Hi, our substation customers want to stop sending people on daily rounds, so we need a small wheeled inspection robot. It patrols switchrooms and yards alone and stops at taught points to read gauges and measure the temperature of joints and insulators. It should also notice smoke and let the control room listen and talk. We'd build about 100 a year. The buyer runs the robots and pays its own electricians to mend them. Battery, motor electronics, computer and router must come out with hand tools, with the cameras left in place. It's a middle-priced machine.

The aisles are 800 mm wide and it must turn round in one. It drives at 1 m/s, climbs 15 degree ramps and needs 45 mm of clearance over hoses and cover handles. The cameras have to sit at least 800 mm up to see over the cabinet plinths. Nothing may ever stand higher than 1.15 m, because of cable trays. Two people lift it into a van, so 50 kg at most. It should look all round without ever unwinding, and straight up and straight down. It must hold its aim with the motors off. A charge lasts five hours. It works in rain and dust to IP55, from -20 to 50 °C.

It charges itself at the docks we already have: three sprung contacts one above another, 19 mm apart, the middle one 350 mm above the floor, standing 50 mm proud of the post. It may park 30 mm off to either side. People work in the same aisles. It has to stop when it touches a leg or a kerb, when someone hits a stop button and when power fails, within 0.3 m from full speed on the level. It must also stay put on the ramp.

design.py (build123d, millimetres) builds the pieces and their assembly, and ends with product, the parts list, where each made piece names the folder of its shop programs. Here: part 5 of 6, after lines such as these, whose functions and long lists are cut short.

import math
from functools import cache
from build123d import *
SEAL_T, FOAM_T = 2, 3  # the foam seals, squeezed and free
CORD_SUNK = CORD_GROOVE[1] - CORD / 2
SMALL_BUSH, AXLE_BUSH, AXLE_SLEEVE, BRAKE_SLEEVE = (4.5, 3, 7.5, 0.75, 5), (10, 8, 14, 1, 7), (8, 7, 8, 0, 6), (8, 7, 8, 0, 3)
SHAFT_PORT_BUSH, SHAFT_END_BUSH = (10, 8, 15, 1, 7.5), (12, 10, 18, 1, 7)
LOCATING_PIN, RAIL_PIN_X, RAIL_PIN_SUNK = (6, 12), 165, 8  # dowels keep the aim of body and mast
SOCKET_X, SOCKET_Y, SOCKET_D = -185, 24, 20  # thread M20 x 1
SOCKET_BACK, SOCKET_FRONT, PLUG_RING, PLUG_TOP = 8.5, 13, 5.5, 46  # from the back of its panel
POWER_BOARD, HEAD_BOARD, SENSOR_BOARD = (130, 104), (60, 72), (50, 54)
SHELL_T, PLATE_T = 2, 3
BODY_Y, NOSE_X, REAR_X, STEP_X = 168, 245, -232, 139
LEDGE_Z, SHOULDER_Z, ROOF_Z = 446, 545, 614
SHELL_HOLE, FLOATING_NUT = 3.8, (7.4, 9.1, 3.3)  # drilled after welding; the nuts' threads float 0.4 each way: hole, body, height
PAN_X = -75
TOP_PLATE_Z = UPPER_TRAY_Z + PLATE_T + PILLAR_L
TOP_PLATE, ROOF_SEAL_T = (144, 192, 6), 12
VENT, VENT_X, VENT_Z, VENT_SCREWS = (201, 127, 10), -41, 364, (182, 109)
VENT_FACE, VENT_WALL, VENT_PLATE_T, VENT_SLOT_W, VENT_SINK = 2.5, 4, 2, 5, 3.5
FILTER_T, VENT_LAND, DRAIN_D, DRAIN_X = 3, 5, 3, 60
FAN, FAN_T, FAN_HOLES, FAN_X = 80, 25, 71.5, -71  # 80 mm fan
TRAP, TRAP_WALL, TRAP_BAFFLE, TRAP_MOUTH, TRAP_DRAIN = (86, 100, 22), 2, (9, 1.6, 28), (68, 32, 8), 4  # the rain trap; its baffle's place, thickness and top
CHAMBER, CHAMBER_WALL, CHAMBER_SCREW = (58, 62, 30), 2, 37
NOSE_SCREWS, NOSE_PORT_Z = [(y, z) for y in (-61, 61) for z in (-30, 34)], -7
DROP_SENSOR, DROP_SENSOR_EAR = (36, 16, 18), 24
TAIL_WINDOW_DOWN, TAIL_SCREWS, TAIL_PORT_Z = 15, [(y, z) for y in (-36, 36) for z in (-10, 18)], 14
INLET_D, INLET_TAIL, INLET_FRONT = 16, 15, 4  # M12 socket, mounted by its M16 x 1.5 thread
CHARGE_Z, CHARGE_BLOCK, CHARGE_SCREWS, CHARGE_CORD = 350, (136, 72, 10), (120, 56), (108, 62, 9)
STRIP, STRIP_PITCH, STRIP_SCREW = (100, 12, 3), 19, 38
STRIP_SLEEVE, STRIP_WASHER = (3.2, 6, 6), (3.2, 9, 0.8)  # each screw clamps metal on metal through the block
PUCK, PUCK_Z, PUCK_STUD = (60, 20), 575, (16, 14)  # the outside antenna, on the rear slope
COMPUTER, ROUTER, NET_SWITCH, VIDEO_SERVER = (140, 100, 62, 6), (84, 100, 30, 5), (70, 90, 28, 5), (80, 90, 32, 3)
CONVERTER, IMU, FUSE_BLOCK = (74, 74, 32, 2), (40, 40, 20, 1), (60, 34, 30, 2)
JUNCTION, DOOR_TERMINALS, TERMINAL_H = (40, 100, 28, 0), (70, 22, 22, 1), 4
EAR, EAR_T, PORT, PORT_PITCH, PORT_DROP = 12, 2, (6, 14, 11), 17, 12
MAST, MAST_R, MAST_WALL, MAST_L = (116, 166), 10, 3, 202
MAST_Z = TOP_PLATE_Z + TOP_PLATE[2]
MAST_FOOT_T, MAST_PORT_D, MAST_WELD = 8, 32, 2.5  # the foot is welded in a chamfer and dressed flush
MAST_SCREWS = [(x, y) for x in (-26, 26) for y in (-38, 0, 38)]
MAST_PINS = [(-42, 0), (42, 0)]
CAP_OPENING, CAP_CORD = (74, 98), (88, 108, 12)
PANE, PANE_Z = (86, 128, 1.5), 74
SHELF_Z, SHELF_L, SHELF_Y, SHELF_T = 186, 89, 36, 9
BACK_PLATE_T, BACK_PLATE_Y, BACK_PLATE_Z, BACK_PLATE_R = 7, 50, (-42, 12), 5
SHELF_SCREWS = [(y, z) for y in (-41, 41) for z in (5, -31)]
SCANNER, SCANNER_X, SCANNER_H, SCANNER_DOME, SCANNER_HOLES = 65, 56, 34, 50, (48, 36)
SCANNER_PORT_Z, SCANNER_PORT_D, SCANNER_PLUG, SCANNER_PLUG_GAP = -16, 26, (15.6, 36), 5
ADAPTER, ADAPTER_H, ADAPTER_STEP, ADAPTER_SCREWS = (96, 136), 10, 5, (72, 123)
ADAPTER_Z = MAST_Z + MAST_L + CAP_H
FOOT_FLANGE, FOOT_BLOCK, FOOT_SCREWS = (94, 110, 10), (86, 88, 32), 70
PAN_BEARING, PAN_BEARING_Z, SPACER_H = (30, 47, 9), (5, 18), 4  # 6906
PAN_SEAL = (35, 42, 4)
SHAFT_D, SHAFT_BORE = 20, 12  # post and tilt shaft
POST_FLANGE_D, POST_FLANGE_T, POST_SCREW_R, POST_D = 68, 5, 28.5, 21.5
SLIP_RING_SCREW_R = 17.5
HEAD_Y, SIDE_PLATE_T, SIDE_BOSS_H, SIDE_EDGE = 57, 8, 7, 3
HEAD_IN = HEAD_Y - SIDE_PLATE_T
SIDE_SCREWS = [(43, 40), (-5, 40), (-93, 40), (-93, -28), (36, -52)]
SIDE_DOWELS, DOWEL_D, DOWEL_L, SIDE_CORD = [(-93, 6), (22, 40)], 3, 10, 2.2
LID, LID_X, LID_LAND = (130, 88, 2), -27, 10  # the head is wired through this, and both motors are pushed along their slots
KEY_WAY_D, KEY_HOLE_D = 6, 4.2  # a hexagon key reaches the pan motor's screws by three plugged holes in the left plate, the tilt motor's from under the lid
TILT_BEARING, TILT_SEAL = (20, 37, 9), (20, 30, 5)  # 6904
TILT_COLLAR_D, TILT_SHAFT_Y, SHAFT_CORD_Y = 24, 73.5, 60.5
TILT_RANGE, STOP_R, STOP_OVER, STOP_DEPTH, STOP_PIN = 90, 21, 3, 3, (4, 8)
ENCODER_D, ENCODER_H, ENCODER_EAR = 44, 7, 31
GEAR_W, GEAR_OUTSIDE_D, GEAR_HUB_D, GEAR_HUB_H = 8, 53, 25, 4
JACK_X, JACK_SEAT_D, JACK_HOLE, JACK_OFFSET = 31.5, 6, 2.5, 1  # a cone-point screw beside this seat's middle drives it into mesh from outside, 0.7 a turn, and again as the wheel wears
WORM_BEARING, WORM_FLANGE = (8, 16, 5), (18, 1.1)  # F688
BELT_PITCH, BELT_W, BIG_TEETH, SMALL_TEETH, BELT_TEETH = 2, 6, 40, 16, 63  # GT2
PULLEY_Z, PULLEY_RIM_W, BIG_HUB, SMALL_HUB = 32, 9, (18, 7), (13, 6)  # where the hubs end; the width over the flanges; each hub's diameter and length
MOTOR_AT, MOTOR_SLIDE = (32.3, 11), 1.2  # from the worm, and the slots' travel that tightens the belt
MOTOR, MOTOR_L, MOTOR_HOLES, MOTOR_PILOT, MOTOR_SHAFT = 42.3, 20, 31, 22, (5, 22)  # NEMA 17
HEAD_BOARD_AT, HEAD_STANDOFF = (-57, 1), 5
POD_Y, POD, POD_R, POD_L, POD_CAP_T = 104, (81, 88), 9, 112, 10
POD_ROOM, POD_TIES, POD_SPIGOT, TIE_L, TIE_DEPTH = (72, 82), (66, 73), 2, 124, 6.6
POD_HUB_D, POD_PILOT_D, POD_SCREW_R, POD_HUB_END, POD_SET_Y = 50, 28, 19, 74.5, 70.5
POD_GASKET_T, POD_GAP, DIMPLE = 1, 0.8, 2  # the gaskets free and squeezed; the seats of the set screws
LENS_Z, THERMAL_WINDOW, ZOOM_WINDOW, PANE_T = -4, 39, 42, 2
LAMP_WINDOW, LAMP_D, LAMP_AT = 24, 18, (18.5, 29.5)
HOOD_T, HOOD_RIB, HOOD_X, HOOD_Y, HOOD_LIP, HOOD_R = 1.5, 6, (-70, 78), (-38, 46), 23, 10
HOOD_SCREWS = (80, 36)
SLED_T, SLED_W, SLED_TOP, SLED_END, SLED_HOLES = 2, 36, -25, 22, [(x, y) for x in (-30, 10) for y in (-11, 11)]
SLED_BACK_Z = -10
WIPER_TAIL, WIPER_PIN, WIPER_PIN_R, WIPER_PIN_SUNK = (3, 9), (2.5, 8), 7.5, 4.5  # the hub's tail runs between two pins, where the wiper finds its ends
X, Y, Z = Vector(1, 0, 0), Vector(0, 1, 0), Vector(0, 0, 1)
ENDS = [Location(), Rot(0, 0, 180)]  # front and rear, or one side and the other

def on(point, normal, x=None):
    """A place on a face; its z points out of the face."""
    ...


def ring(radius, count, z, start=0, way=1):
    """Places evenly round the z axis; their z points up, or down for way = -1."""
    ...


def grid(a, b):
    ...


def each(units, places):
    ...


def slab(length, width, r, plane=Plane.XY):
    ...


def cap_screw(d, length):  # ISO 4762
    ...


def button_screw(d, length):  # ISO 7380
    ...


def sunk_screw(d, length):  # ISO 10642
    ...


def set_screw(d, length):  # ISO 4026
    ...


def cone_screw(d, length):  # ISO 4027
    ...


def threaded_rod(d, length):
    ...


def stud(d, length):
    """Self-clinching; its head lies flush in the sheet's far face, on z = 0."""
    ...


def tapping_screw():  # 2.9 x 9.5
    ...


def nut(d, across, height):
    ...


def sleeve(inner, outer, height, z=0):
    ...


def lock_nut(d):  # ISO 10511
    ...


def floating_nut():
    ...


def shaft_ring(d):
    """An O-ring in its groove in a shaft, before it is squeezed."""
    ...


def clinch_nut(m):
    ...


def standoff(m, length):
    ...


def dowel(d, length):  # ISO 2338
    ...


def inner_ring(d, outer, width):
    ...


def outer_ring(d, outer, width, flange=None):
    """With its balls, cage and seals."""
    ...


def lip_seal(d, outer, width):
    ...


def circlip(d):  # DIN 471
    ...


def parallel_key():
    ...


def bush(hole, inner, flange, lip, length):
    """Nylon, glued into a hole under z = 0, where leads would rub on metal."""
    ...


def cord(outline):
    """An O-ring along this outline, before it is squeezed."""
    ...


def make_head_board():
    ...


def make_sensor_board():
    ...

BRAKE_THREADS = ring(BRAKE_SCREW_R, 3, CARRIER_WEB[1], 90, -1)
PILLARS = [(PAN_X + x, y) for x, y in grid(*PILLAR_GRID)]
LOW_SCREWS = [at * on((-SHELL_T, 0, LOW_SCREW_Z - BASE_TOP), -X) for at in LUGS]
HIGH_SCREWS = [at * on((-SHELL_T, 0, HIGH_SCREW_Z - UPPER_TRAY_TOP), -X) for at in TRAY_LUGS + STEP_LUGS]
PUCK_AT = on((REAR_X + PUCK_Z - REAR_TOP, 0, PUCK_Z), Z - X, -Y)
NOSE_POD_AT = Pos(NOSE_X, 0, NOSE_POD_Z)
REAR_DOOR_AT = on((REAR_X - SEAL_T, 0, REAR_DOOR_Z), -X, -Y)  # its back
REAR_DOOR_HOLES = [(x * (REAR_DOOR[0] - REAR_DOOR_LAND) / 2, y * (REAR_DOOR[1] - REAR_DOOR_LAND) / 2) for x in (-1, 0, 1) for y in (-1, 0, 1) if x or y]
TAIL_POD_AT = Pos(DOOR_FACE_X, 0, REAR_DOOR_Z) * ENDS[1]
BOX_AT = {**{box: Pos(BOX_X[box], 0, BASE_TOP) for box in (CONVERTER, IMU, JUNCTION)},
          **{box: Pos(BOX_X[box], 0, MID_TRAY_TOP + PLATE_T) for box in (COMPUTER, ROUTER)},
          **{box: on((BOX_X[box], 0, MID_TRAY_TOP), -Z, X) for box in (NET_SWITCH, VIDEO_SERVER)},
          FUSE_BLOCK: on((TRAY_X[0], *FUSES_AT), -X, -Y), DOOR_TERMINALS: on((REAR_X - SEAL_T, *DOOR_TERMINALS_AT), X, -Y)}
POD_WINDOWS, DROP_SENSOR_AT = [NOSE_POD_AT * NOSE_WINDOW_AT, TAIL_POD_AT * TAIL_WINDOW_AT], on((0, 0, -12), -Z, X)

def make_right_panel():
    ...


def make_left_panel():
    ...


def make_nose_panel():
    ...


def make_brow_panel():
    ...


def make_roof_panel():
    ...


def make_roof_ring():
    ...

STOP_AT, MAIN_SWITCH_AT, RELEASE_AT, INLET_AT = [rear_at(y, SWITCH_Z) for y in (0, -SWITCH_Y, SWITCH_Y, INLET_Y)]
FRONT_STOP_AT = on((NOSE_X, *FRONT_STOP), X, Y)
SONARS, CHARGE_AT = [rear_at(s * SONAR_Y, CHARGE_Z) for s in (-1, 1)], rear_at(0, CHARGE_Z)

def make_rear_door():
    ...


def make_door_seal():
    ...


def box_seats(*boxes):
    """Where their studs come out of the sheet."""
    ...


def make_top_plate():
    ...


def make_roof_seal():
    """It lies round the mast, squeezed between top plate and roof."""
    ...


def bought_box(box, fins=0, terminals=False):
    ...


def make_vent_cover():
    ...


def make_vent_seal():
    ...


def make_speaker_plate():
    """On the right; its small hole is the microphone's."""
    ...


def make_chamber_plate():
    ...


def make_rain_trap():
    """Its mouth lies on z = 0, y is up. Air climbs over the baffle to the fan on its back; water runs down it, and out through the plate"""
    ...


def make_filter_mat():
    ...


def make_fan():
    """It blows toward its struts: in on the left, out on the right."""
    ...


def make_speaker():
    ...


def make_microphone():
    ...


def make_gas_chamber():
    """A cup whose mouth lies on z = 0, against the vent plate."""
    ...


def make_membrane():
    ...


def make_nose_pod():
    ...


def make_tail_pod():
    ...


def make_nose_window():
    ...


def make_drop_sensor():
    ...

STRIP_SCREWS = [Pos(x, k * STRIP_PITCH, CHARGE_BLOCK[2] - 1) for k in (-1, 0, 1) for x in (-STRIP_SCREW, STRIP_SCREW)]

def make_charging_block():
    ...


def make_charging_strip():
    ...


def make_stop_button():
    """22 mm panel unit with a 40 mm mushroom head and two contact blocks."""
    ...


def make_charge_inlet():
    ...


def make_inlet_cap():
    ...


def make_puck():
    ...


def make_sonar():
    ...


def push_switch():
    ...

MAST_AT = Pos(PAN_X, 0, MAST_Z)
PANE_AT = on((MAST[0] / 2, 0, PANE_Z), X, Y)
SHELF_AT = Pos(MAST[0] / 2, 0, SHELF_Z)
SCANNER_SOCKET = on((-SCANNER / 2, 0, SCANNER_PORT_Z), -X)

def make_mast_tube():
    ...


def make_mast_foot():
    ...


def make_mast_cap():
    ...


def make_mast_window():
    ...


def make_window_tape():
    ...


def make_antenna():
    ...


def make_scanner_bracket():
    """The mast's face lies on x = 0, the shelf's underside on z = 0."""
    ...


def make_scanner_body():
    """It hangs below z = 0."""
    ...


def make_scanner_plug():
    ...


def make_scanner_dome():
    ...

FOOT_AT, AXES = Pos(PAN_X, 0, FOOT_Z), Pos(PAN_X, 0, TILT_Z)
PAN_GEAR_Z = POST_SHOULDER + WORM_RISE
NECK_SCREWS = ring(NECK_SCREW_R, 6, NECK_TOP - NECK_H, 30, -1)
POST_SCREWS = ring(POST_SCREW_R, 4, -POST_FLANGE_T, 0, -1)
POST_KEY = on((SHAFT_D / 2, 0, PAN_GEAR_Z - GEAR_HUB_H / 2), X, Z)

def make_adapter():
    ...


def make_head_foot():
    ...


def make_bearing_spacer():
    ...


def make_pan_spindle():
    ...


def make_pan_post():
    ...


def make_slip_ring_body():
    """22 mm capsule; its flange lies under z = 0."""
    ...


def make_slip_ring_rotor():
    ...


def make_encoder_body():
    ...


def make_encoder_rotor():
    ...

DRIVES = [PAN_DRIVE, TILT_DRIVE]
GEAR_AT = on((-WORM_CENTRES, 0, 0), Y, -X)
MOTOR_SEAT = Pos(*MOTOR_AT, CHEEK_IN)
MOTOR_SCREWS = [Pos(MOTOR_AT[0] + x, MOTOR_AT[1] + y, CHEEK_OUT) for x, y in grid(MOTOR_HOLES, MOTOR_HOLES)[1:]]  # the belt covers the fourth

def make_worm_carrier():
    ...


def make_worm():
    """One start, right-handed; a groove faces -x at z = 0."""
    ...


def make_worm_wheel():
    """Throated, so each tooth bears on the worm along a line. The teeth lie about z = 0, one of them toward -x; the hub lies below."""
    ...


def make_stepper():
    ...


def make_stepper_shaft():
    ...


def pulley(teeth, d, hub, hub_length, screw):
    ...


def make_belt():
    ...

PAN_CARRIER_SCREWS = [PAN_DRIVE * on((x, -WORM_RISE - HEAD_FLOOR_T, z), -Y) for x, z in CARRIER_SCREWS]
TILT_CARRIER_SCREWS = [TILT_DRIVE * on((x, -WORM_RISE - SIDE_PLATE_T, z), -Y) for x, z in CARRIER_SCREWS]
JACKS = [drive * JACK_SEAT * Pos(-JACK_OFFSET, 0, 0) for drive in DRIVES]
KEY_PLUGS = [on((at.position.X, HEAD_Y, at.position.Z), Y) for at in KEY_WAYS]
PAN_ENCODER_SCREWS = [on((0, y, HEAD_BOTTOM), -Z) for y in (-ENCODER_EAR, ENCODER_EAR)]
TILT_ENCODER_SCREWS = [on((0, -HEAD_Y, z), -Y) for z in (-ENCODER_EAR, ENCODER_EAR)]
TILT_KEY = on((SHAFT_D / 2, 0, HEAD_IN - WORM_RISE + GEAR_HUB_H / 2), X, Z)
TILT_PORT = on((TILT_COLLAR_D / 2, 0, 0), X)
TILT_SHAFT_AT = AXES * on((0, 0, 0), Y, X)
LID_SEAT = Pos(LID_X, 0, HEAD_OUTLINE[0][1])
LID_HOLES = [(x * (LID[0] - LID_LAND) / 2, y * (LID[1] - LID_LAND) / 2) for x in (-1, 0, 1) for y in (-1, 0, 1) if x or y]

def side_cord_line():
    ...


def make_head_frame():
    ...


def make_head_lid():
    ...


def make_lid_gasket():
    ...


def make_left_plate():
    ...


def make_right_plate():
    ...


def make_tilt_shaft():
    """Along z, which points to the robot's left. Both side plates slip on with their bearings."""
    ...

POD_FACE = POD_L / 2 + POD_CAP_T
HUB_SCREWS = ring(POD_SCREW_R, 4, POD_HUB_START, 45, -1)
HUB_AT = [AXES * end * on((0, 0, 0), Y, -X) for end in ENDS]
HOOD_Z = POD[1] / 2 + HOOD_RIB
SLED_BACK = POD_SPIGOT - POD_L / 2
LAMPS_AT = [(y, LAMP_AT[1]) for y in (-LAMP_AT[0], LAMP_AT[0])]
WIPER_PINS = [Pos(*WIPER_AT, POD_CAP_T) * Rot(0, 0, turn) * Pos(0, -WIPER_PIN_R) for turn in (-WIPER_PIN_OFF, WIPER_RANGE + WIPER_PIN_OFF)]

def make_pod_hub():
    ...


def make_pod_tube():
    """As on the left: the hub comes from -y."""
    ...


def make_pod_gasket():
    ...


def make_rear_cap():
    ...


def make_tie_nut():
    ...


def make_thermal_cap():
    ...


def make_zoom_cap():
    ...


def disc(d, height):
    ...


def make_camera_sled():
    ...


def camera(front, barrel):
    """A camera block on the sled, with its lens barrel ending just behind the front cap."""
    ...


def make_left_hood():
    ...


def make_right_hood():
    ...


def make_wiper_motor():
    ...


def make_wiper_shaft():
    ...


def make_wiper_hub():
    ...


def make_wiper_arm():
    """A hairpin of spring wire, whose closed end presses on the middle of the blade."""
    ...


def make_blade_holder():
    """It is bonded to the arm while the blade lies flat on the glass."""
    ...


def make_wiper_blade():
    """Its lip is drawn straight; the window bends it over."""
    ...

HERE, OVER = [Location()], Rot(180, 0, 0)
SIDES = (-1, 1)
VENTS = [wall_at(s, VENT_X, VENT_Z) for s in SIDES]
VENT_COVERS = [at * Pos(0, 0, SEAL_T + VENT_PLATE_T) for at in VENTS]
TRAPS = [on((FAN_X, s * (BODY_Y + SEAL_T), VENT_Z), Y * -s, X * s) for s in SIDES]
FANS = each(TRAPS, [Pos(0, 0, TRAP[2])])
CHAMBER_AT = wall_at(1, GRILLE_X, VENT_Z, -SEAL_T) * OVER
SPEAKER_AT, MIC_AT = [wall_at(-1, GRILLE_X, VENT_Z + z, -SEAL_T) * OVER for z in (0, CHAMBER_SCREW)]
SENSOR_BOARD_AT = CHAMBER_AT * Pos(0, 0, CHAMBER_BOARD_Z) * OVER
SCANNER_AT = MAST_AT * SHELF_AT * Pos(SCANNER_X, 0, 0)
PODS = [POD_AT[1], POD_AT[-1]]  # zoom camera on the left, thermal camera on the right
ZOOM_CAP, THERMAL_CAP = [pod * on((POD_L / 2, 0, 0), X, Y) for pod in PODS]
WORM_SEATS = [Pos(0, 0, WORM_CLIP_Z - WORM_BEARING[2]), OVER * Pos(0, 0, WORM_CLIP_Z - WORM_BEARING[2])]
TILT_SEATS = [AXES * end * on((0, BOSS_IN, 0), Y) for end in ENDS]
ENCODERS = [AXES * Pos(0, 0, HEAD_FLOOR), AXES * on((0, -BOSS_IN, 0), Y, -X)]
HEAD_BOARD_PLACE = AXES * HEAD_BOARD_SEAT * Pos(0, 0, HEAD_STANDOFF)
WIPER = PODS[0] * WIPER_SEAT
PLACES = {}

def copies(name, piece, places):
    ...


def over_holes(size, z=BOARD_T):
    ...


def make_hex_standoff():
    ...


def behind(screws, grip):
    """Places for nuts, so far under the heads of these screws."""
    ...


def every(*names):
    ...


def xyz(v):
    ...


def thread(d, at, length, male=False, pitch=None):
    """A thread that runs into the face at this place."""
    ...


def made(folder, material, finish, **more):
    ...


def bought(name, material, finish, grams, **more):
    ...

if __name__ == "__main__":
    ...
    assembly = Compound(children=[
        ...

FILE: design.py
        *copies("Top plate", make_top_plate(), [Pos(PAN_X, 0, TOP_PLATE_Z)]),  # Top plate
        *copies("Top plate screw", sunk_screw(6, 16), [Pos(x, y, MAST_Z) for x, y in PILLARS]),  # Top plate screw
        *copies("Mast dowel", dowel(*LOCATING_PIN), [Pos(PAN_X + x, y, TOP_PLATE_Z) for x, y in MAST_PINS]),  # Mast dowel
        *copies("Roof seal", make_roof_seal(), [Pos(PAN_X, 0, (MAST_Z + ROOF_Z - SHELL_T - ROOF_SEAL_T) / 2)]),  # Roof seal
        *copies("Computer", bought_box(COMPUTER, 14), [BOX_AT[COMPUTER]]),  # Computer
        *copies("Converter", bought_box(CONVERTER, 8), [BOX_AT[CONVERTER]]),  # Converter
        *copies("Inertial unit", bought_box(IMU), [BOX_AT[IMU]]),  # Inertial unit
        *copies("Fuse block", bought_box(FUSE_BLOCK), [BOX_AT[FUSE_BLOCK]]),  # Fuse block
        *copies("Network switch", bought_box(NET_SWITCH), [BOX_AT[NET_SWITCH]]),  # Network switch
        *copies("Video server", bought_box(VIDEO_SERVER, 9), [BOX_AT[VIDEO_SERVER]]),  # Video server
        *copies("Router", bought_box(ROUTER), [BOX_AT[ROUTER]]),  # Router
        *copies("Junction block", bought_box(JUNCTION, terminals=True), [BOX_AT[JUNCTION]]),  # Junction block
        *copies("Door terminals", bought_box(DOOR_TERMINALS, terminals=True), [BOX_AT[DOOR_TERMINALS]]),  # Door terminals
        *copies("Box stud", stud(4, 12), [at * Pos(0, 0, -SHELL_T if box == DOOR_TERMINALS else -PLATE_T) for box in BOX_AT for at in box_seats(box)]),  # Box stud
        *copies("Box nut", lock_nut(4), each(box_seats(*BOX_AT), [Pos(0, 0, EAR_T)])),  # Box nut
        *copies("Right panel", make_right_panel(), HERE),  # Right panel
        *copies("Left panel", make_left_panel(), HERE),  # Left panel
        *copies("Nose panel", make_nose_panel(), HERE),  # Nose panel
        *copies("Brow panel", make_brow_panel(), HERE),  # Brow panel
        *copies("Roof panel", make_roof_panel(), HERE),  # Roof panel
        *copies("Shell screw, thread lock", button_screw(3, 10), LOW_SCREWS + HIGH_SCREWS),  # Shell screw, thread lock
        *copies("Shell nut", floating_nut(), behind("Shell screw, thread lock", SHELL_T + PLATE_T)),  # Shell nut
        *copies("Roof ring", make_roof_ring(), [Pos(PAN_X, 0, ROOF_Z)]),  # Roof ring
        *copies("Door standoff", standoff(4, SHELL_T + SEAL_T), [REAR_DOOR_AT * Pos(x, y, -SHELL_T - SEAL_T) for x, y in REAR_DOOR_HOLES]),  # Door standoff
        *copies("Door seal", make_door_seal(), [REAR_DOOR_AT]),  # Door seal
        *copies("Rear door", make_rear_door(), HERE),  # Rear door
        *copies("Door screw", button_screw(4, 6), [REAR_DOOR_AT * Pos(x, y, SHELL_T) for x, y in REAR_DOOR_HOLES]),  # Door screw
        *copies("Vent seal", make_vent_seal(), each(VENTS, [Pos(0, 0, SEAL_T - FOAM_T)])),  # Vent seal
        *copies("Speaker plate", make_speaker_plate(), [on((VENT_X, -BODY_Y - SEAL_T - VENT_PLATE_T, VENT_Z), -Y, X)]),  # Speaker plate
        *copies("Chamber plate", make_chamber_plate(), [on((VENT_X, BODY_Y + SEAL_T, VENT_Z), -Y, X)]),  # Chamber plate
        *copies("Rain trap", make_rain_trap(), TRAPS),  # Rain trap
        *copies("Vent cover", make_vent_cover(), VENT_COVERS),  # Vent cover
        *copies("Filter mat", make_filter_mat(), each(VENT_COVERS, [Pos(0, 0, VENT[2] - VENT_FACE - FILTER_T)])),  # Filter mat
        *copies("Vent standoff", standoff(5, SHELL_T + SEAL_T + VENT_PLATE_T), each(VENTS, [Pos(x, y, -SHELL_T) for x, y in grid(*VENT_SCREWS)])),  # Vent standoff
        *copies("Vent screw", button_screw(5, 12), each(VENT_COVERS, [Pos(x, y, VENT[2] - VENT_SINK) for x, y in grid(*VENT_SCREWS)])),  # Vent screw
        *copies("Fan", make_fan(), [FANS[0], FANS[1] * Pos(0, 0, FAN_T) * OVER]),  # Fan
        *copies("Fan screw", cap_screw(4, 55), each(TRAPS, [Pos(x, y, -VENT_PLATE_T) * OVER for x, y in grid(FAN_HOLES, FAN_HOLES)])),  # Fan screw
        *copies("Fan nut", lock_nut(4), behind("Fan screw", VENT_PLATE_T + TRAP[2] + FAN_T)),  # Fan nut
        *copies("Speaker", make_speaker(), [SPEAKER_AT]),  # Speaker
        *copies("Microphone", make_microphone(), [MIC_AT]),  # Microphone
        *copies("Gas chamber", make_gas_chamber(), [CHAMBER_AT]),  # Gas chamber
        *copies("Chamber membrane", make_membrane(), [CHAMBER_AT]),  # Chamber membrane
        *copies("Chamber screw", tapping_screw(), [CHAMBER_AT * Pos(0, s * CHAMBER_SCREW, -VENT_PLATE_T) * OVER for s in SIDES]),  # Chamber screw
        *copies("Sensor board", make_sensor_board(), [SENSOR_BOARD_AT]),  # Sensor board
        *copies("Sensor board screw", tapping_screw(), each([SENSOR_BOARD_AT], over_holes(SENSOR_BOARD))),  # Sensor board screw
        *copies("Nose pod", make_nose_pod(), [NOSE_POD_AT]),  # Nose pod
        *copies("Nose pod screw", tapping_screw(), [NOSE_POD_AT * on((-SHELL_T, y, z), -X) for y, z in NOSE_SCREWS]),  # Nose pod screw
        *copies("Tail pod", make_tail_pod(), [TAIL_POD_AT]),  # Tail pod
        *copies("Tail pod screw", tapping_screw(), [TAIL_POD_AT * on((-SHELL_T, y, z), -X) for y, z in TAIL_SCREWS]),  # Tail pod screw
        *copies("Nose window", make_nose_window(), POD_WINDOWS),  # Nose window
        *copies("Drop sensor", make_drop_sensor(), each(POD_WINDOWS, [DROP_SENSOR_AT])),  # Drop sensor
        *copies("Drop sensor screw", tapping_screw(), each(PLACES["Drop sensor"], [Pos(s * DROP_SENSOR_EAR, 0, 2) for s in SIDES])),  # Drop sensor screw
        *copies("Ultrasonic sensor", make_sonar(), SONARS),  # Ultrasonic sensor
        *copies("Stop button", make_stop_button(), [STOP_AT, FRONT_STOP_AT]),  # Stop button
        *copies("Main switch", push_switch(), [MAIN_SWITCH_AT]),  # Main switch
        *copies("Release button", push_switch(), [RELEASE_AT]),  # Release button
        *copies("Switch nut", nut(22, 25, 4), each([STOP_AT, MAIN_SWITCH_AT, RELEASE_AT, *SONARS, FRONT_STOP_AT], [Pos(0, 0, -SHELL_T) * OVER])),  # Switch nut
        *copies("Charge inlet", make_charge_inlet(), [INLET_AT]),  # Charge inlet
        *copies("Inlet nut", nut(INLET_D, 19, 3), behind("Charge inlet", SHELL_T)),  # Inlet nut
        *copies("Inlet cap", make_inlet_cap(), [INLET_AT]),  # Inlet cap
        *copies("Puck antenna", make_puck(), [PUCK_AT]),  # Puck antenna
        *copies("Puck nut", nut(PUCK_STUD[0], 19, 3), behind("Puck antenna", SHELL_T)),  # Puck nut
        *copies("Charging block", make_charging_block(), [CHARGE_AT]),  # Charging block
        *copies("Charging block screw", sunk_screw(4, 16), [CHARGE_AT * Pos(x, y, CHARGE_BLOCK[2]) for x, y in grid(*CHARGE_SCREWS)]),  # Charging block screw
        *copies("Charging block nut", clinch_nut(4), behind("Charging block screw", CHARGE_BLOCK[2] + SHELL_T)),  # Charging block nut
        *copies("Charging block O-ring", cord(slab(*CHARGE_CORD)), [CHARGE_AT * Pos(0, 0, CORD_SUNK)]),  # Charging block O-ring
        *copies("Charging strip", make_charging_strip(), [CHARGE_AT * Pos(0, k * STRIP_PITCH, CHARGE_BLOCK[2] - 1) for k in (-1, 0, 1)]),  # Charging strip
        *copies("Strip screw", sunk_screw(3, 16), each([CHARGE_AT], STRIP_SCREWS)),  # Strip screw
        *copies("Strip sleeve", sleeve(*STRIP_SLEEVE), behind("Strip screw", STRIP[2])),  # Strip sleeve
        *copies("Strip washer", sleeve(*STRIP_WASHER), behind("Strip screw", STRIP[2] + STRIP_SLEEVE[2])),  # Strip washer
        *copies("Strip nut", lock_nut(3), behind("Strip screw", STRIP[2] + STRIP_SLEEVE[2] + STRIP_WASHER[2])),  # Strip nut
        *copies("Mast tube", make_mast_tube(), [MAST_AT]),  # Mast tube
        *copies("Mast foot", make_mast_foot(), [MAST_AT]),  # Mast foot
        *copies("Mast cap", make_mast_cap(), [MAST_AT * Pos(0, 0, MAST_L)]),  # Mast cap
        *copies("Mast O-ring", cord(slab(*CAP_CORD)), [Pos(PAN_X, 0, ADAPTER_Z - CORD_SUNK)]),  # Mast O-ring
        *copies("Mast screw", cap_screw(6, 16), [MAST_AT * Pos(x, y, MAST_FOOT_T) for x, y in MAST_SCREWS]),  # Mast screw
        *copies("Mast window", make_mast_window(), [MAST_AT * PANE_AT]),  # Mast window
        *copies("Window tape", make_window_tape(), [MAST_AT * PANE_AT * Pos(0, 0, -PANE[2])]),  # Window tape
        *copies("Antenna", make_antenna(), [MAST_AT * PANE_AT * Pos(s * 20, 0, -PANE[2]) for s in SIDES]),  # Antenna
        *copies("Scanner bracket", make_scanner_bracket(), [MAST_AT * SHELF_AT]),  # Scanner bracket
        *copies("Scanner bracket screw", button_screw(4, 12), [MAST_AT * SHELF_AT * on((BACK_PLATE_T, y, z), X) for y, z in SHELF_SCREWS]),  # Scanner bracket screw
        *copies("Scanner bracket nut", clinch_nut(4), behind("Scanner bracket screw", BACK_PLATE_T + MAST_WALL)),  # Scanner bracket nut
        *copies("Lidar body", make_scanner_body(), [SCANNER_AT]),  # Lidar body
        *copies("Lidar dome", make_scanner_dome(), [SCANNER_AT]),  # Lidar dome
        *copies("Lidar plug", make_scanner_plug(), [SCANNER_AT * SCANNER_SOCKET * Pos(0, 0, SCANNER_PLUG_GAP)]),  # Lidar plug
        *copies("Lidar screw", sunk_screw(3, 12), [SCANNER_AT * Pos(x, y, SHELF_T) for x, y in grid(*SCANNER_HOLES)]),  # Lidar screw
        *copies("Adapter", make_adapter(), [Pos(PAN_X, 0, ADAPTER_Z)]),  # Adapter
        *copies("Adapter screw", sunk_screw(4, 16), [Pos(PAN_X + x, y, ADAPTER_Z + ADAPTER_STEP) for x, y in grid(*ADAPTER_SCREWS)]),  # Adapter screw
        *copies("Head foot", make_head_foot(), [FOOT_AT]),  # Head foot
        *copies("Foot screw", sunk_screw(6, 20), [FOOT_AT * on((x, y, -ADAPTER_H), -Z) for x, y in grid(FOOT_SCREWS, FOOT_SCREWS)]),  # Foot screw
        *copies("Pan bearing inner ring", inner_ring(*PAN_BEARING), [FOOT_AT * Pos(0, 0, z) for z in PAN_BEARING_Z]),  # Pan bearing inner ring
        *copies("Pan bearing outer ring", outer_ring(*PAN_BEARING), PLACES["Pan bearing inner ring"]),  # Pan bearing outer ring
        *copies("Bearing spacer", make_bearing_spacer(), [FOOT_AT * Pos(0, 0, z - SPACER_H) for z in PAN_BEARING_Z]),  # Bearing spacer
        *copies("Pan seal", lip_seal(*PAN_SEAL), [FOOT_AT * Pos(0, 0, FOOT_BLOCK[2]) * OVER]),  # Pan seal
        *copies("Pan spindle", make_pan_spindle(), [FOOT_AT]),  # Pan spindle
        *copies("Spindle circlip", circlip(PAN_BEARING[0]), [FOOT_AT * Pos(0, 0, PAN_BEARING_Z[0]) * OVER]),  # Spindle circlip
        *copies("Neck screw", cap_screw(3, 8), each([FOOT_AT], NECK_SCREWS)),  # Neck screw
        *copies("Pan post", make_pan_post(), [FOOT_AT]),  # Pan post
        *copies("Post screw", sunk_screw(4, 12), each([FOOT_AT], POST_SCREWS)),  # Post screw
        *copies("Post circlip", circlip(SHAFT_D), [FOOT_AT * Pos(0, 0, PAN_GEAR_Z + GEAR_W / 2)]),  # Post circlip
        *copies("Slip ring body", make_slip_ring_body(), [FOOT_AT * Pos(0, 0, -POST_FLANGE_T)]),  # Slip ring body
        *copies("Slip ring rotor", make_slip_ring_rotor(), PLACES["Slip ring body"]),  # Slip ring rotor
        *copies("Slip ring screw", cap_screw(3, 8), each([FOOT_AT], ring(SLIP_RING_SCREW_R, 3, -POST_FLANGE_T - 2.5, 45, -1))),  # Slip ring screw
        *copies("Head frame", make_head_frame(), [AXES]),  # Head frame
        *copies("Left plate", make_left_plate(), [AXES]),  # Left plate
        *copies("Right plate", make_right_plate(), [AXES]),  # Right plate
        *copies("Plate O-ring", cord(side_cord_line()), [AXES * on((0, s * (HEAD_IN + CORD_SUNK), 0), -Y, X) for s in (1, -1)]),  # Plate O-ring
        *copies("Plate screw", sunk_screw(3, 16), [AXES * on((x, s * HEAD_Y, z), Y * s) for s in (1, -1) for x, z in SIDE_SCREWS]),  # Plate screw
        *copies("Plate dowel", dowel(DOWEL_D, DOWEL_L), [AXES * on((x, s * (HEAD_IN - DOWEL_L / 2 - 1), z), Y * s) for s in (1, -1) for x, z in SIDE_DOWELS]),  # Plate dowel
        *copies("Lid gasket", make_lid_gasket(), [AXES * LID_SEAT * Pos(0, 0, (POD_GAP - POD_GASKET_T) / 2)]),  # Lid gasket
        *copies("Head lid", make_head_lid(), [AXES * LID_SEAT * Pos(0, 0, POD_GAP)]),  # Head lid
        *copies("Lid screw", button_screw(3, 8), each(PLACES["Head lid"], [Pos(x, y, LID[2]) for x, y in LID_HOLES])),  # Lid screw
        *copies("Encoder body", make_encoder_body(), ENCODERS),  # Encoder body
        *copies("Encoder rotor", make_encoder_rotor(), ENCODERS),  # Encoder rotor
        *copies("Pan encoder screw", sunk_screw(3, 12), each([AXES], PAN_ENCODER_SCREWS)),  # Pan encoder screw
        *copies("Tilt encoder screw", sunk_screw(3, 20), each([AXES], TILT_ENCODER_SCREWS)),  # Tilt encoder screw
        *copies("Worm wheel", make_worm_wheel(), each(DRIVES, [GEAR_AT])),  # Worm wheel
        *copies("Worm wheel key", parallel_key(), [FOOT_AT * POST_KEY, TILT_SHAFT_AT * TILT_KEY]),  # Worm wheel key
        *copies("Worm carrier", make_worm_carrier(), DRIVES),  # Worm carrier
        *copies("Pan carrier screw", button_screw(4, 10), PAN_CARRIER_SCREWS),  # Pan carrier screw
        *copies("Tilt carrier screw", button_screw(4, 12), TILT_CARRIER_SCREWS),  # Tilt carrier screw
        *copies("Jack screw", cone_screw(4, 6), each(JACKS, [Pos(0, 0, 6 + JACK_OFFSET - JACK_SEAT_D / 2)])),  # Jack screw
        *copies("Key plug", set_screw(KEY_WAY_D, 6), each([AXES], KEY_PLUGS)),  # Key plug
        *copies("Worm", make_worm(), DRIVES),  # Worm
        *copies("Worm bearing inner ring", inner_ring(*WORM_BEARING), each(DRIVES, WORM_SEATS)),  # Worm bearing inner ring
        *copies("Worm bearing outer ring", outer_ring(*WORM_BEARING, WORM_FLANGE), PLACES["Worm bearing inner ring"]),  # Worm bearing outer ring
        *copies("Worm circlip", circlip(WORM_BEARING[0]), each(PLACES["Worm bearing inner ring"], [Pos(0, 0, WORM_BEARING[2])])),  # Worm circlip
        *copies("Worm pulley", pulley(BIG_TEETH, WORM_BEARING[0], *BIG_HUB, 4), each(DRIVES, [Pos(0, 0, PULLEY_Z - BIG_HUB[1])])),  # Worm pulley
        *copies("Worm pulley screw", set_screw(4, 4), each(PLACES["Worm pulley"], [on((WORM_BEARING[0] / 2 + 4, 0, BIG_HUB[1] / 2), X)])),  # Worm pulley screw
        *copies("Stepper motor", make_stepper(), each(DRIVES, [MOTOR_SEAT])),  # Stepper motor
        *copies("Stepper shaft", make_stepper_shaft(), PLACES["Stepper motor"]),  # Stepper shaft
        *copies("Motor screw", cap_screw(3, 8), each(DRIVES, MOTOR_SCREWS)),  # Motor screw
        *copies("Motor pulley", pulley(SMALL_TEETH, MOTOR_SHAFT[0], *SMALL_HUB, 3), each(DRIVES, [Pos(*MOTOR_AT, PULLEY_Z - SMALL_HUB[1])])),  # Motor pulley
        *copies("Motor pulley screw", set_screw(3, 4), each(PLACES["Motor pulley"], [on((MOTOR_SHAFT[0] / 2 + 3.5, 0, SMALL_HUB[1] / 2), X)])),  # Motor pulley screw
        *copies("Timing belt", make_belt(), each(DRIVES, [Pos(0, 0, PULLEY_Z + PULLEY_RIM_W / 2) * Rot(0, 0, math.degrees(math.atan2(*MOTOR_AT[::-1])))])),  # Timing belt
        *copies("Head standoff", make_hex_standoff(), each([HEAD_BOARD_PLACE], over_holes(HEAD_BOARD, -HEAD_STANDOFF))),  # Head standoff
        *copies("Head board", make_head_board(), [HEAD_BOARD_PLACE]),  # Head board
        *copies("Head board screw", cap_screw(3, 5), each([HEAD_BOARD_PLACE], over_holes(HEAD_BOARD))),  # Head board screw

        *copies("Tilt shaft", make_tilt_shaft(), [TILT_SHAFT_AT]),  # Tilt shaft
        *copies("Shaft port bush", bush(*SHAFT_PORT_BUSH), [TILT_SHAFT_AT * TILT_PORT]),  # Shaft port bush
        *copies("Shaft end bush", bush(*SHAFT_END_BUSH), each(HUB_AT, [Pos(0, 0, TILT_SHAFT_Y)])),  # Shaft end bush
        *copies("Shaft O-ring", shaft_ring(SHAFT_D), each(HUB_AT, [Pos(0, 0, SHAFT_CORD_Y)])),  # Shaft O-ring
        *copies("Tilt bearing inner ring", inner_ring(*TILT_BEARING), TILT_SEATS),  # Tilt bearing inner ring
        *copies("Tilt bearing outer ring", outer_ring(*TILT_BEARING), TILT_SEATS),  # Tilt bearing outer ring
        *copies("Tilt seal", lip_seal(*TILT_SEAL), [AXES * end * on((0, HEAD_Y, 0), -Y) for end in ENDS]),  # Tilt seal
        *copies("Pod hub", make_pod_hub(), HUB_AT),  # Pod hub
        *copies("Pod hub screw", sunk_screw(4, 10), each(HUB_AT, HUB_SCREWS)),  # Pod hub screw
        *copies("Pod set screw", cone_screw(4, 6), each(HUB_AT, [on((s * (SHAFT_D / 2 - DIMPLE + 6), 0, POD_SET_Y), X * s) for s in SIDES])),  # Pod set screw
        *copies("Stop pin", dowel(*STOP_PIN), each(HUB_AT, [Pos(0, STOP_R, HEAD_Y - STOP_DEPTH + 0.5)])),  # Stop pin
        *copies("Pod tube", make_pod_tube(), [pod * end for pod, end in zip(PODS, ENDS)]),  # Pod tube
        *copies("Pod gasket", make_pod_gasket(), each(PODS, [on((s * (POD_L - POD_GAP) / 2, 0, 0), X, Y) for s in SIDES])),  # Pod gasket
        *copies("Rear cap", make_rear_cap(), each(PODS, [on((-POD_L / 2, 0, 0), -X, -Y)])),  # Rear cap
        *copies("Zoom cap", make_zoom_cap(), [ZOOM_CAP]),  # Zoom cap
        *copies("Thermal cap", make_thermal_cap(), [THERMAL_CAP]),  # Thermal cap
        *copies("Tie rod, thread lock", threaded_rod(4, TIE_L), each(PODS, [on((-TIE_L / 2, y, z), -X) for y, z in grid(*POD_TIES)])),  # Tie rod, thread lock
        *copies("Tie nut", make_tie_nut(), each(PODS, [on((-POD_FACE, y, z), -X) for y, z in grid(*POD_TIES)])),  # Tie nut
        *copies("Camera sled", make_camera_sled(), PODS),  # Camera sled
        *copies("Sled screw, thread lock", cap_screw(3, 8), each(PODS, [on((SLED_BACK + SLED_T, y, SLED_BACK_Z), X) for _, y in SLED_HOLES[:2]])),  # Sled screw, thread lock
        *copies("Zoom camera", camera(32, 38), PODS[:1]),  # Zoom camera
        *copies("Thermal camera", camera(16, 36), PODS[1:]),  # Thermal camera
        *copies("Camera screw, thread lock", cap_screw(3, 6), each(PODS, [on((x, y, SLED_TOP - SLED_T), -Z) for x, y in SLED_HOLES])),  # Camera screw, thread lock
        *copies("Zoom window", disc(ZOOM_WINDOW, PANE_T), [ZOOM_CAP * Pos(0, LENS_Z, POD_CAP_T)]),  # Zoom window
        *copies("Thermal window", disc(THERMAL_WINDOW, PANE_T), [THERMAL_CAP * Pos(0, LENS_Z, POD_CAP_T - 2)]),  # Thermal window
        *copies("Lamp window", disc(LAMP_WINDOW, PANE_T), [ZOOM_CAP * Pos(x, y, POD_CAP_T) for x, y in LAMPS_AT]),  # Lamp window
        *copies("Camera lamp", disc(LAMP_D - 0.06, 14), each(PLACES["Lamp window"], [Pos(0, 0, -PANE_T - 0.5)])),  # Camera lamp
        *copies("Left hood", make_left_hood(), PODS[:1]),  # Left hood
        *copies("Right hood", make_right_hood(), PODS[1:]),  # Right hood
        *copies("Hood screw, thread lock", button_screw(3, 6), each(PODS, [Pos(x, y, HOOD_Z + HOOD_T) for x, y in grid(*HOOD_SCREWS)])),  # Hood screw, thread lock
        *copies("Wiper motor", make_wiper_motor(), [WIPER]),  # Wiper motor
        *copies("Wiper shaft", make_wiper_shaft(), [WIPER]),  # Wiper shaft
        *copies("Wiper hub", make_wiper_hub(), [WIPER]),  # Wiper hub
        *copies("Wiper pin", dowel(*WIPER_PIN), [ZOOM_CAP * at * Pos(0, 0, -WIPER_PIN_SUNK) for at in WIPER_PINS]),  # Wiper pin
        *copies("Wiper arm", make_wiper_arm(), [WIPER]),  # Wiper arm
        *copies("Blade holder", make_blade_holder(), [WIPER]),  # Blade holder
        *copies("Wiper blade", make_wiper_blade(), [WIPER]),  # Wiper blade
    ])

    STEEL, SHEET, ALU, EXTRUDED = "mild steel S235", "aluminium 5052-H32", "aluminium 6061-T6", "aluminium 6063-T6"
    GREY, DARK, BLACK, PALE = "#bfbfbf paint", "#2c2c2c paint", "#1a1a1a paint", "#c4c6c8 paint"
    HUB_MOTOR = "frameless outer-rotor torque motor 98 x 12, 24 V, 1.5 N m at 4.5 A, 4 N m at 12 A, 550 rpm, Hall sensors"
    WHEEL_GEARBOX = "flat planetary gearbox 4:1 for hub motors, 100 x 17, fixed carrier, 16 N m, greased and shielded"
    WHEEL_BRAKE = "thin spring-applied brake 1.3 N m, 24 V 5 W, 56 x 14"
    WHEEL_ENCODER = "axial magnetic encoder ring 47 and read head, 4096 steps"
    ENCODER = "absolute hollow-shaft encoder 44 x 7, bore 20, 17 bit"
    STEPPER = "pancake hybrid stepper motor, NEMA 17 flange, 20 long, 1 A, 0.14 N m"
    SLIP_RING = "capsule slip ring 22 mm, 6 x 2 A and 2 HD video"
    LIDAR = "dome lidar 65 x 65 x 62, 360 x 59 degrees, 12 V 6.5 W"
    WIPER_MOTOR = "planetary gear motor 12 mm with encoder, 12 V, 256:1, 20 rpm, 0.15 N m"  # taken to have a sealed shaft in a threaded nose
    O_RING_CORD = "EPDM O-ring cord 1.5, joined to a ring"
    nylon = lambda size, grams: bought(f"nylon {'flanged bush' if size[3] else 'sleeve'} {size[1]} x {size[0]} x {size[4]}", "PA6", "white plastic", grams)
    rings = lambda piece, name, grams: {f"{piece} {which} ring": bought(name, "bearing steel", "ground steel", round(grams * part, 1)) for which, part in (("inner", 0.3), ("outer", 0.7))}
    pairs = lambda a, b, how: [[p, q, how] for n in [len(PLACES[a]) // len(PLACES[b])] for k, p in enumerate(every(a)) for q in [every(b)[k // n]]]
    axis_of = lambda at: {"at": xyz(at.position), "axis": xyz(at.z_axis.direction)}
    tie_holes = [thread(4, on((x, y, 0), -Z), TIE_DEPTH) for x, y in grid(*POD_TIES)]
    AXIS_NAMES = ["pan", "tilt"]

    product = {
        "name": "wheeled substation inspection robot",
        "yearly": 100,
        # "foam" is closed-cell EPDM sponge, and the filter's "felt" an open polyester fleece
        "pieces": {
            "Tub": made("tub", STEEL, DARK),
            "Battery cradle": made("battery_cradle", STEEL, DARK),
            "Frame side": made("frame_side", STEEL, DARK),
            "Axle housing": made("axle_housing", STEEL, DARK),
            "Housing cheek": made("housing_cheek", STEEL, DARK),
            "Front bumper plate": made("front_bumper_plate", STEEL, DARK),
            "Rear bumper plate": made("rear_bumper_plate", STEEL, DARK),
            "Bumper bar": made("bumper_bar", ALU, BLACK),
            "Wheel bracket": made("wheel_bracket", ALU, BLACK),
            "Axle": made("axle", "stainless steel 303", "stainless steel"),
            "Axle keeper": made("axle_keeper", "structural steel S355", "zinc steel"),
            "Rotor bell": made("rotor_bell", ALU, "aluminium"),
            "Stator carrier": made("stator_carrier", ALU, "aluminium"),
            "Inner cover": made("inner_cover", ALU, PALE),
            "Outer cover": made("outer_cover", ALU, PALE),
            "Rim": made("rim", ALU, "aluminium"),
            "Tyre": made("tyre", "rubber NR", "black rubber"),
            "Battery pad": made("battery_pad", "rubber EPDM", "black rubber"),
            "Side hatch": made("side_hatch", SHEET, DARK),
            "Hatch seal": made("hatch_seal", "foam", "black foam"),
            "Hatch pad": made("hatch_pad", "foam", "black foam"),
            "Power board": made("power_board", "FR4", "green"),
            "Deck": made("deck", SHEET, GREY),
            "Plug collar": made("plug_collar", "PA12", "black plastic"),
            "Rail": made("rail", ALU, "aluminium"),
            "Right cover": made("right_cover", "ABS", GREY),
            "Left cover": made("left_cover", "ABS", GREY),
            "Lower cover": made("lower_cover", "PA12", GREY),
            "Base plate": made("base_plate", SHEET, GREY),
            "Shell lug": made("shell_lug", SHEET, "aluminium"),
            "Tray lug": made("tray_lug", SHEET, "aluminium"),
            "Step lug": made("step_lug", SHEET, "aluminium"),
            "Pillar": made("pillar", ALU, "aluminium"),
            "Middle tray": made("middle_tray", SHEET, "aluminium"),
            "Drawer": made("drawer", SHEET, "aluminium"),
            "Drawer catch": made("drawer_catch", "PA12", "white plastic"),
            "Upper tray": made("upper_tray", SHEET, "aluminium"),
            "Top plate": made("top_plate", SHEET, "aluminium"),
            "Roof seal": made("roof_seal", "foam", "black foam"),
            "Right panel": made("right_panel", SHEET, GREY),
            "Left panel": made("left_panel", SHEET, GREY),
            "Nose panel": made("nose_panel", SHEET, GREY),
            "Brow panel": made("brow_panel", SHEET, GREY),
            "Roof panel": made("roof_panel", SHEET, GREY),
            "Roof ring": made("roof_ring", SHEET, GREY),
            "Rear door": made("rear_door", SHEET, GREY),
            "Door seal": made("door_seal", "foam", "black foam"),
            "Vent seal": made("vent_seal", "foam", "black foam"),
            "Speaker plate": made("speaker_plate", SHEET, GREY),
            "Chamber plate": made("chamber_plate", SHEET, GREY),
            "Rain trap": made("rain_trap", "PA12", "white plastic"),
            "Vent cover": made("vent_cover", ALU, GREY),
            "Filter mat": made("filter_mat", "felt", "grey felt"),
            "Gas chamber": made("gas_chamber", "PA12", "white plastic"),
            "Sensor board": made("sensor_board", "FR4", "green"),
            "Nose pod": made("nose_pod", "PA12", GREY),
            "Tail pod": made("tail_pod", "PA12", GREY),
            "Nose window": made("nose_window", "acrylic", "#3c3c3c plastic"),  # dark, but clear to infrared
            "Charging block": made("charging_block", "ASA", "black plastic"),
            "Charging strip": made("charging_strip", "copper", "nickel"),
            "Mast tube": made("mast_tube", EXTRUDED, GREY),
            "Mast foot": made("mast_foot", SHEET, GREY),
            "Mast cap": made("mast_cap", ALU, GREY),
            "Mast window": made("mast_window", "acrylic", "#484848 plastic"),
            "Scanner bracket": made("scanner_bracket", ALU, GREY),
            "Adapter": made("adapter", ALU, BLACK),
            "Head foot": made("head_foot", ALU, GREY),
            "Bearing spacer": made("bearing_spacer", ALU, "aluminium"),
            "Pan spindle": made("pan_spindle", "stainless steel 303", "blackened steel"),
            "Pan post": made("pan_post", ALU, "aluminium"),
            "Head frame": made("head_frame", EXTRUDED, GREY),
            "Left plate": made("left_plate", ALU, GREY),
            "Right plate": made("right_plate", ALU, GREY),
            "Head lid": made("head_lid", SHEET, GREY),
            "Lid gasket": made("lid_gasket", "rubber EPDM", "black rubber"),
            "Worm carrier": made("worm_carrier", ALU, "aluminium"),
            "Worm": made("worm", "alloy steel 42CrMo4", "steel"),
            "Head board": made("head_board", "FR4", "green"),
            "Tilt shaft": made("tilt_shaft", "stainless steel 303", "stainless steel"),
            "Pod hub": made("pod_hub", ALU, "aluminium"),
            "Pod tube": made("pod_tube", EXTRUDED, GREY),
            "Pod gasket": made("pod_gasket", "rubber EPDM", "black rubber"),
            "Rear cap": made("rear_cap", ALU, GREY),
            "Zoom cap": made("zoom_cap", ALU, GREY, threads=tie_holes),
            "Thermal cap": made("thermal_cap", ALU, GREY, threads=tie_holes),
            "Camera sled": made("camera_sled", SHEET, "aluminium"),
            "Left hood": made("left_hood", SHEET, GREY),
            "Right hood": made("right_hood", SHEET, GREY),
            "Wiper hub": made("wiper_hub", "PA12", "#505050 plastic"),
            "Wiper arm": made("wiper_arm", "stainless spring steel 301", "stainless steel", flexible=True),
            "Blade holder": made("blade_holder", "PA12", "#505050 plastic"),

            "Hub stator": bought(HUB_MOTOR, "laminated steel and copper", "copper", 305),
            "Hub rotor": bought(HUB_MOTOR, "steel and magnets", "steel", 180),
            "Gearbox sun": bought(WHEEL_GEARBOX, "steel", "steel", 12),
            "Gearbox ring": bought(WHEEL_GEARBOX, "steel ring on an aluminium flange", "steel", 112),
            "Gearbox carrier": bought(WHEEL_GEARBOX, "steel planets on an aluminium carrier", "steel", 125),
            "Brake body": bought(WHEEL_BRAKE, "steel", "zinc steel", 160, threads=[thread(3, at, 5.5) for at in BRAKE_THREADS]),
            "Brake disc": bought(WHEEL_BRAKE, "steel and friction lining", "brown", 12),
            "Wheel encoder head": bought(WHEEL_ENCODER, "PBT", "black plastic", 1),
            "Wheel encoder ring": bought(WHEEL_ENCODER, "bonded ferrite", "dark grey", 5),
            **rings("Inner bearing", "BEARING 6804", 18),
            **rings("Outer bearing", "BEARING 6000", 19),
            **rings("Rotor bearing", "thin ball bearing 6702ZZ, 15 x 21 x 4", 3.6),
            **rings("Pan bearing", "deep groove ball bearing 6906-2RS, 30 x 47 x 9", 48),
            **rings("Tilt bearing", "deep groove ball bearing 6904-2RS, 20 x 37 x 9", 36),
            **rings("Worm bearing", "flanged ball bearing F688ZZ, 8 x 16 x 5", 4),
            "Wheel seal": bought("rotary shaft seal 20 x 30 x 5, type A, nbr", "rubber", "black rubber", 4),
            "Pan seal": bought("rotary shaft seal 35 x 42 x 4, type G, nbr", "rubber", "black rubber", 3),
            "Tilt seal": bought("rotary shaft seal 20 x 30 x 5, type A, nbr", "rubber", "black rubber", 4),
            "Axle key": bought("parallel key DIN 6885 A 4 x 4 x 10", "steel", "steel", 1.2),
            "Worm wheel key": bought("parallel key DIN 6885 A 4 x 4 x 10", "steel", "steel", 1.2),
            "Worm wheel": bought("throated worm wheel, module 1, 50 teeth, for a right-hand single-start worm of 13 pitch diameter, bore 20 H7 with keyway", "phosphor bronze", "bronze", 125),
            "Spindle circlip": bought("shaft circlip DIN 471 30 x 1.5, groove 28.6 x 1.6", "spring steel", "blackened steel", 3.3, flexible=True),
            "Post circlip": bought("shaft circlip DIN 471 20 x 1.2, groove 19 x 1.3", "spring steel", "blackened steel", 1.3, flexible=True),
            "Worm circlip": bought("shaft circlip DIN 471 8 x 0.8, groove 7.6 x 0.9", "spring steel", "blackened steel", 0.2, flexible=True),
            "Safety edge": bought("flat rubber safety edge switch 67 x 11 x 350, closing on pressure, with an 8.2 kohm end resistor, self-adhesive", "rubber", "black rubber", 216),
            "Grommet": bought("rubber grommet 20 x 15 x 2", "rubber", "black rubber", 2, flexible=True),
            "Skin grommet": bought("closed rubber grommet 12 x 8 x 2, pierced by its lead", "rubber", "black rubber", 0.9, flexible=True),
            "Bumper bush": nylon(SMALL_BUSH, 0.1),
            "Brake lead sleeve": nylon(BRAKE_SLEEVE, 0.04),
            "Axle sleeve": nylon(AXLE_SLEEVE, 0.08),
            "Axle bush": nylon(AXLE_BUSH, 0.3),
            "Shaft port bush": nylon(SHAFT_PORT_BUSH, 0.4),
            "Shaft end bush": nylon(SHAFT_END_BUSH, 0.4),
            "Axle O-ring": bought("O-ring 13.5 x 1.5, EPDM", "rubber EPDM", "black rubber", 0.1),
            "Charging block O-ring": bought(O_RING_CORD, "rubber EPDM", "black rubber", 0.7),
            "Mast O-ring": bought(O_RING_CORD, "rubber EPDM", "black rubber", 0.8),
            "Plate O-ring": bought(O_RING_CORD, "rubber EPDM", "black rubber", 1),
            "Shaft O-ring": bought("O-ring 17.5 x 1.5, EPDM", "rubber EPDM", "black rubber", 0.1),
            "Motor driver": bought("two-channel brushless servo driver 24 V, 2 x 12 A peak, CAN, safe torque off input, lamp outputs, brake outputs on their own supply input, brake release input",
                                   "aluminium", "black paint", 280),
            "Battery": bought("self-heating LiFePO4 battery 25.6 V 20 Ah with handle, protection board, 30 A fuse and CAN gauge", "cells in an ABS case", "black plastic", 4800),
            "Strip lamp": bought("LED strip lamp 80 x 6, green, 24 V 0.5 W, self-adhesive", "PC", "#9cc064 plastic", 3),
            "Reflector": bought("reflector 12 x 18, self-adhesive", "PC", "#a0a0a0 plastic", 0.3),
            "Front lamp": bought("LED marker lamp 24 x 10, green, 24 V 0.3 W", "PC", "#9cc064 plastic", 3),
            "Rear lamp": bought("LED marker lamp 24 x 10, red, 24 V 0.3 W", "PC", "#8c1c30 plastic", 3),
            "Panel socket": bought("sealed circular panel socket M20 with gasket, IP67, rear mount, 10 A", "zinc", "nickel", 17, threads=[thread(SOCKET_D, Pos(0, 0, SOCKET_FRONT), SOCKET_FRONT, True, 1)]),
            "Socket nut": bought("panel nut M20 x 1", "brass", "nickel", 2.5, threads=[thread(SOCKET_D, Pos(0, 0, 2), 2, pitch=1)]),
            "Cable plug": bought("sealed circular cable plug M20, IP67, keyed, 10 A", "zinc", "nickel", 30, threads=[thread(SOCKET_D, Pos(0, 0, SOCKET_FRONT), SOCKET_FRONT - PLUG_RING, pitch=1)]),
            "Charge inlet": bought("sealed M12 panel socket, A coded, 4 contacts of 4 A, mounted by M16 x 1.5", "brass", "nickel", 21,
                                   threads=[thread(INLET_D, Pos(0, 0, 0), INLET_TAIL, True, 1.5), thread(12, Pos(0, 0, INLET_FRONT), 9, pitch=1)]),
            "Inlet nut": bought("panel nut M16 x 1.5", "brass", "nickel", 3, threads=[thread(INLET_D, Pos(0, 0, 3), 3, pitch=1.5)]),
            "Inlet cap": bought("screw-in sealing cap M12 x 1", "PA6", "black plastic", 2, threads=[thread(12, Pos(0, 0, INLET_FRONT), 7, True, 1)]),
            "Puck antenna": bought("5G and Wi-Fi puck antenna 60 x 20 with gasket, IP67, mounted by M16 x 1.5", "ASA", "black plastic", 65, threads=[thread(PUCK_STUD[0], Pos(0, 0, 0), PUCK_STUD[1], True, 1.5)]),
            "Puck nut": bought("panel nut M16 x 1.5", "brass", "nickel", 3, threads=[thread(PUCK_STUD[0], Pos(0, 0, 3), 3, pitch=1.5)]),
            "Strip sleeve": bought("brass spacer 3.2 x 6 x 6", "brass", "nickel", 1),
            "Strip washer": bought("large washer ISO 7093 M3, 9 x 0.8", "stainless steel", "stainless steel", 0.35),
            "Shell nut": bought("floating self-clinching nut M3", "stainless steel", "stainless steel", 1.5, threads=[thread(3, Pos(0, 0, FLOATING_NUT[2]), FLOATING_NUT[2] + 0.9)]),
            "Chamber membrane": bought("ePTFE vent membrane 0.3, waterproof and open to gas, cut to 56 x 60", "PTFE", "white plastic", 0.7),
            "Deck seal": bought("EPDM sponge strip 10 x 3, self-adhesive, cut and butted", "foam", "black foam", 8),
            "Collar seal": bought("EPDM sponge strip 4 x 3, self-adhesive, joined to a ring", "foam", "black foam", 0.6),
            "Base seal": bought("EPDM sponge strip 4 x 3, self-adhesive, joined to a ring", "foam", "black foam", 4),
            "Computer": bought("fanless computer 12 V 30 W, 2 x Ethernet, CAN, RS-485, audio", "aluminium", "dark grey paint", 950),
            "Converter": bought("DC converter 24 V to 12 V, 10 A", "aluminium", "aluminium", 280),
            "Inertial unit": bought("inertial measurement unit, 12 V 0.5 W, CAN", "aluminium", "orange paint", 50),
            "Fuse block": bought("blade fuse block, 6 ways, with cover and plug-in terminals", "PBT", "black plastic", 55),
            "Junction block": bought("terminal block with keyed plug-in spring terminals, 48 ways, 10 A", "PBT", "grey plastic", 110),
            "Door terminals": bought("terminal block with spring terminals, 14 ways, 10 A", "PBT", "grey plastic", 35),
            "Network switch": bought("Ethernet switch, 5 ports, 12 V 3 W", "steel", "blue paint", 220),
            "Video server": bought("two-channel HD video server with RS-485, 12 V 5 W", "aluminium", "black paint", 240),
            "Router": bought("5G and Wi-Fi router, 12 V 6 W", "aluminium", "black paint", 280),
            "Window tape": bought("double-sided acrylic foam tape 0.5, die-cut", "foam", "black foam", 1.2),
            "Antenna": bought("flexible 5G antenna 90 x 18, self-adhesive", "polyimide", "black plastic", 3),
            "Fan": bought("axial fan 80 x 80 x 25, 12 V 1.5 W, 64 m3/h", "PBT", "black plastic", 75),
            "Speaker": bought("weatherproof mylar speaker 50 mm, 8 ohm, 2 W", "steel", "black paint", 30),
            "Microphone": bought("weatherproof electret microphone 9.7 mm with leads, IP67", "aluminium", "aluminium", 0.7),
            "Drop sensor": bought("time-of-flight range sensor, 12 V 0.7 W, CAN", "ABS", "black plastic", 12),
            "Ultrasonic sensor": bought("ultrasonic range sensor 22 mm, IP67, 0.05 to 2.5 m, 60 degrees, 12 V 0.3 W, CAN", "PBT", "black plastic", 20, threads=[thread(22, Pos(0, 0, 0), 13, True, 1.5)]),
            "Stop button": bought("emergency stop button 22 mm, 40 mm head, twist release, 2 NC", "PA6", "red plastic", 56, threads=[thread(22, Pos(0, 0, 0), 13, True, 1.5)]),
            "Main switch": bought("latching push switch 22 mm, 24 V 5 A", "stainless steel", "stainless steel", 25, threads=[thread(22, Pos(0, 0, 0), 13, True, 1.5)]),
            "Release button": bought("momentary push switch 22 mm, 24 V 5 A", "stainless steel", "stainless steel", 25, threads=[thread(22, Pos(0, 0, 0), 13, True, 1.5)]),
            "Switch nut": bought("panel nut M22 x 1.5", "brass", "nickel", 5, threads=[thread(22, Pos(0, 0, 4), 4, pitch=1.5)]),
            "Lidar body": bought(LIDAR, "aluminium", "#a8acb0 paint", 215,
                                 threads=[*[thread(3, Pos(x, y), 5) for x, y in grid(*SCANNER_HOLES)], thread(12, SCANNER_SOCKET * Pos(0, 0, 13), 10, True, 1)]),
            "Lidar dome": bought(LIDAR, "PC", "#202020 plastic", 50),
            "Lidar plug": bought("moulded cable plug M12 x 1, 12 pins, straight", "PUR", "black plastic", 12, threads=[thread(12, on((0, 0, 0), -Z), 13 - SCANNER_PLUG_GAP, pitch=1)]),
            "Slip ring body": bought(SLIP_RING, "PC", "black plastic", 22),
            "Slip ring rotor": bought(SLIP_RING, "PC", "black plastic", 4),
            "Encoder body": bought(ENCODER, "aluminium", "black paint", 16, threads=[thread(3, on((0, s * ENCODER_EAR, 0), -Z), ENCODER_H - 0.5) for s in SIDES]),
            "Encoder rotor": bought(ENCODER, "steel", "steel", 12),
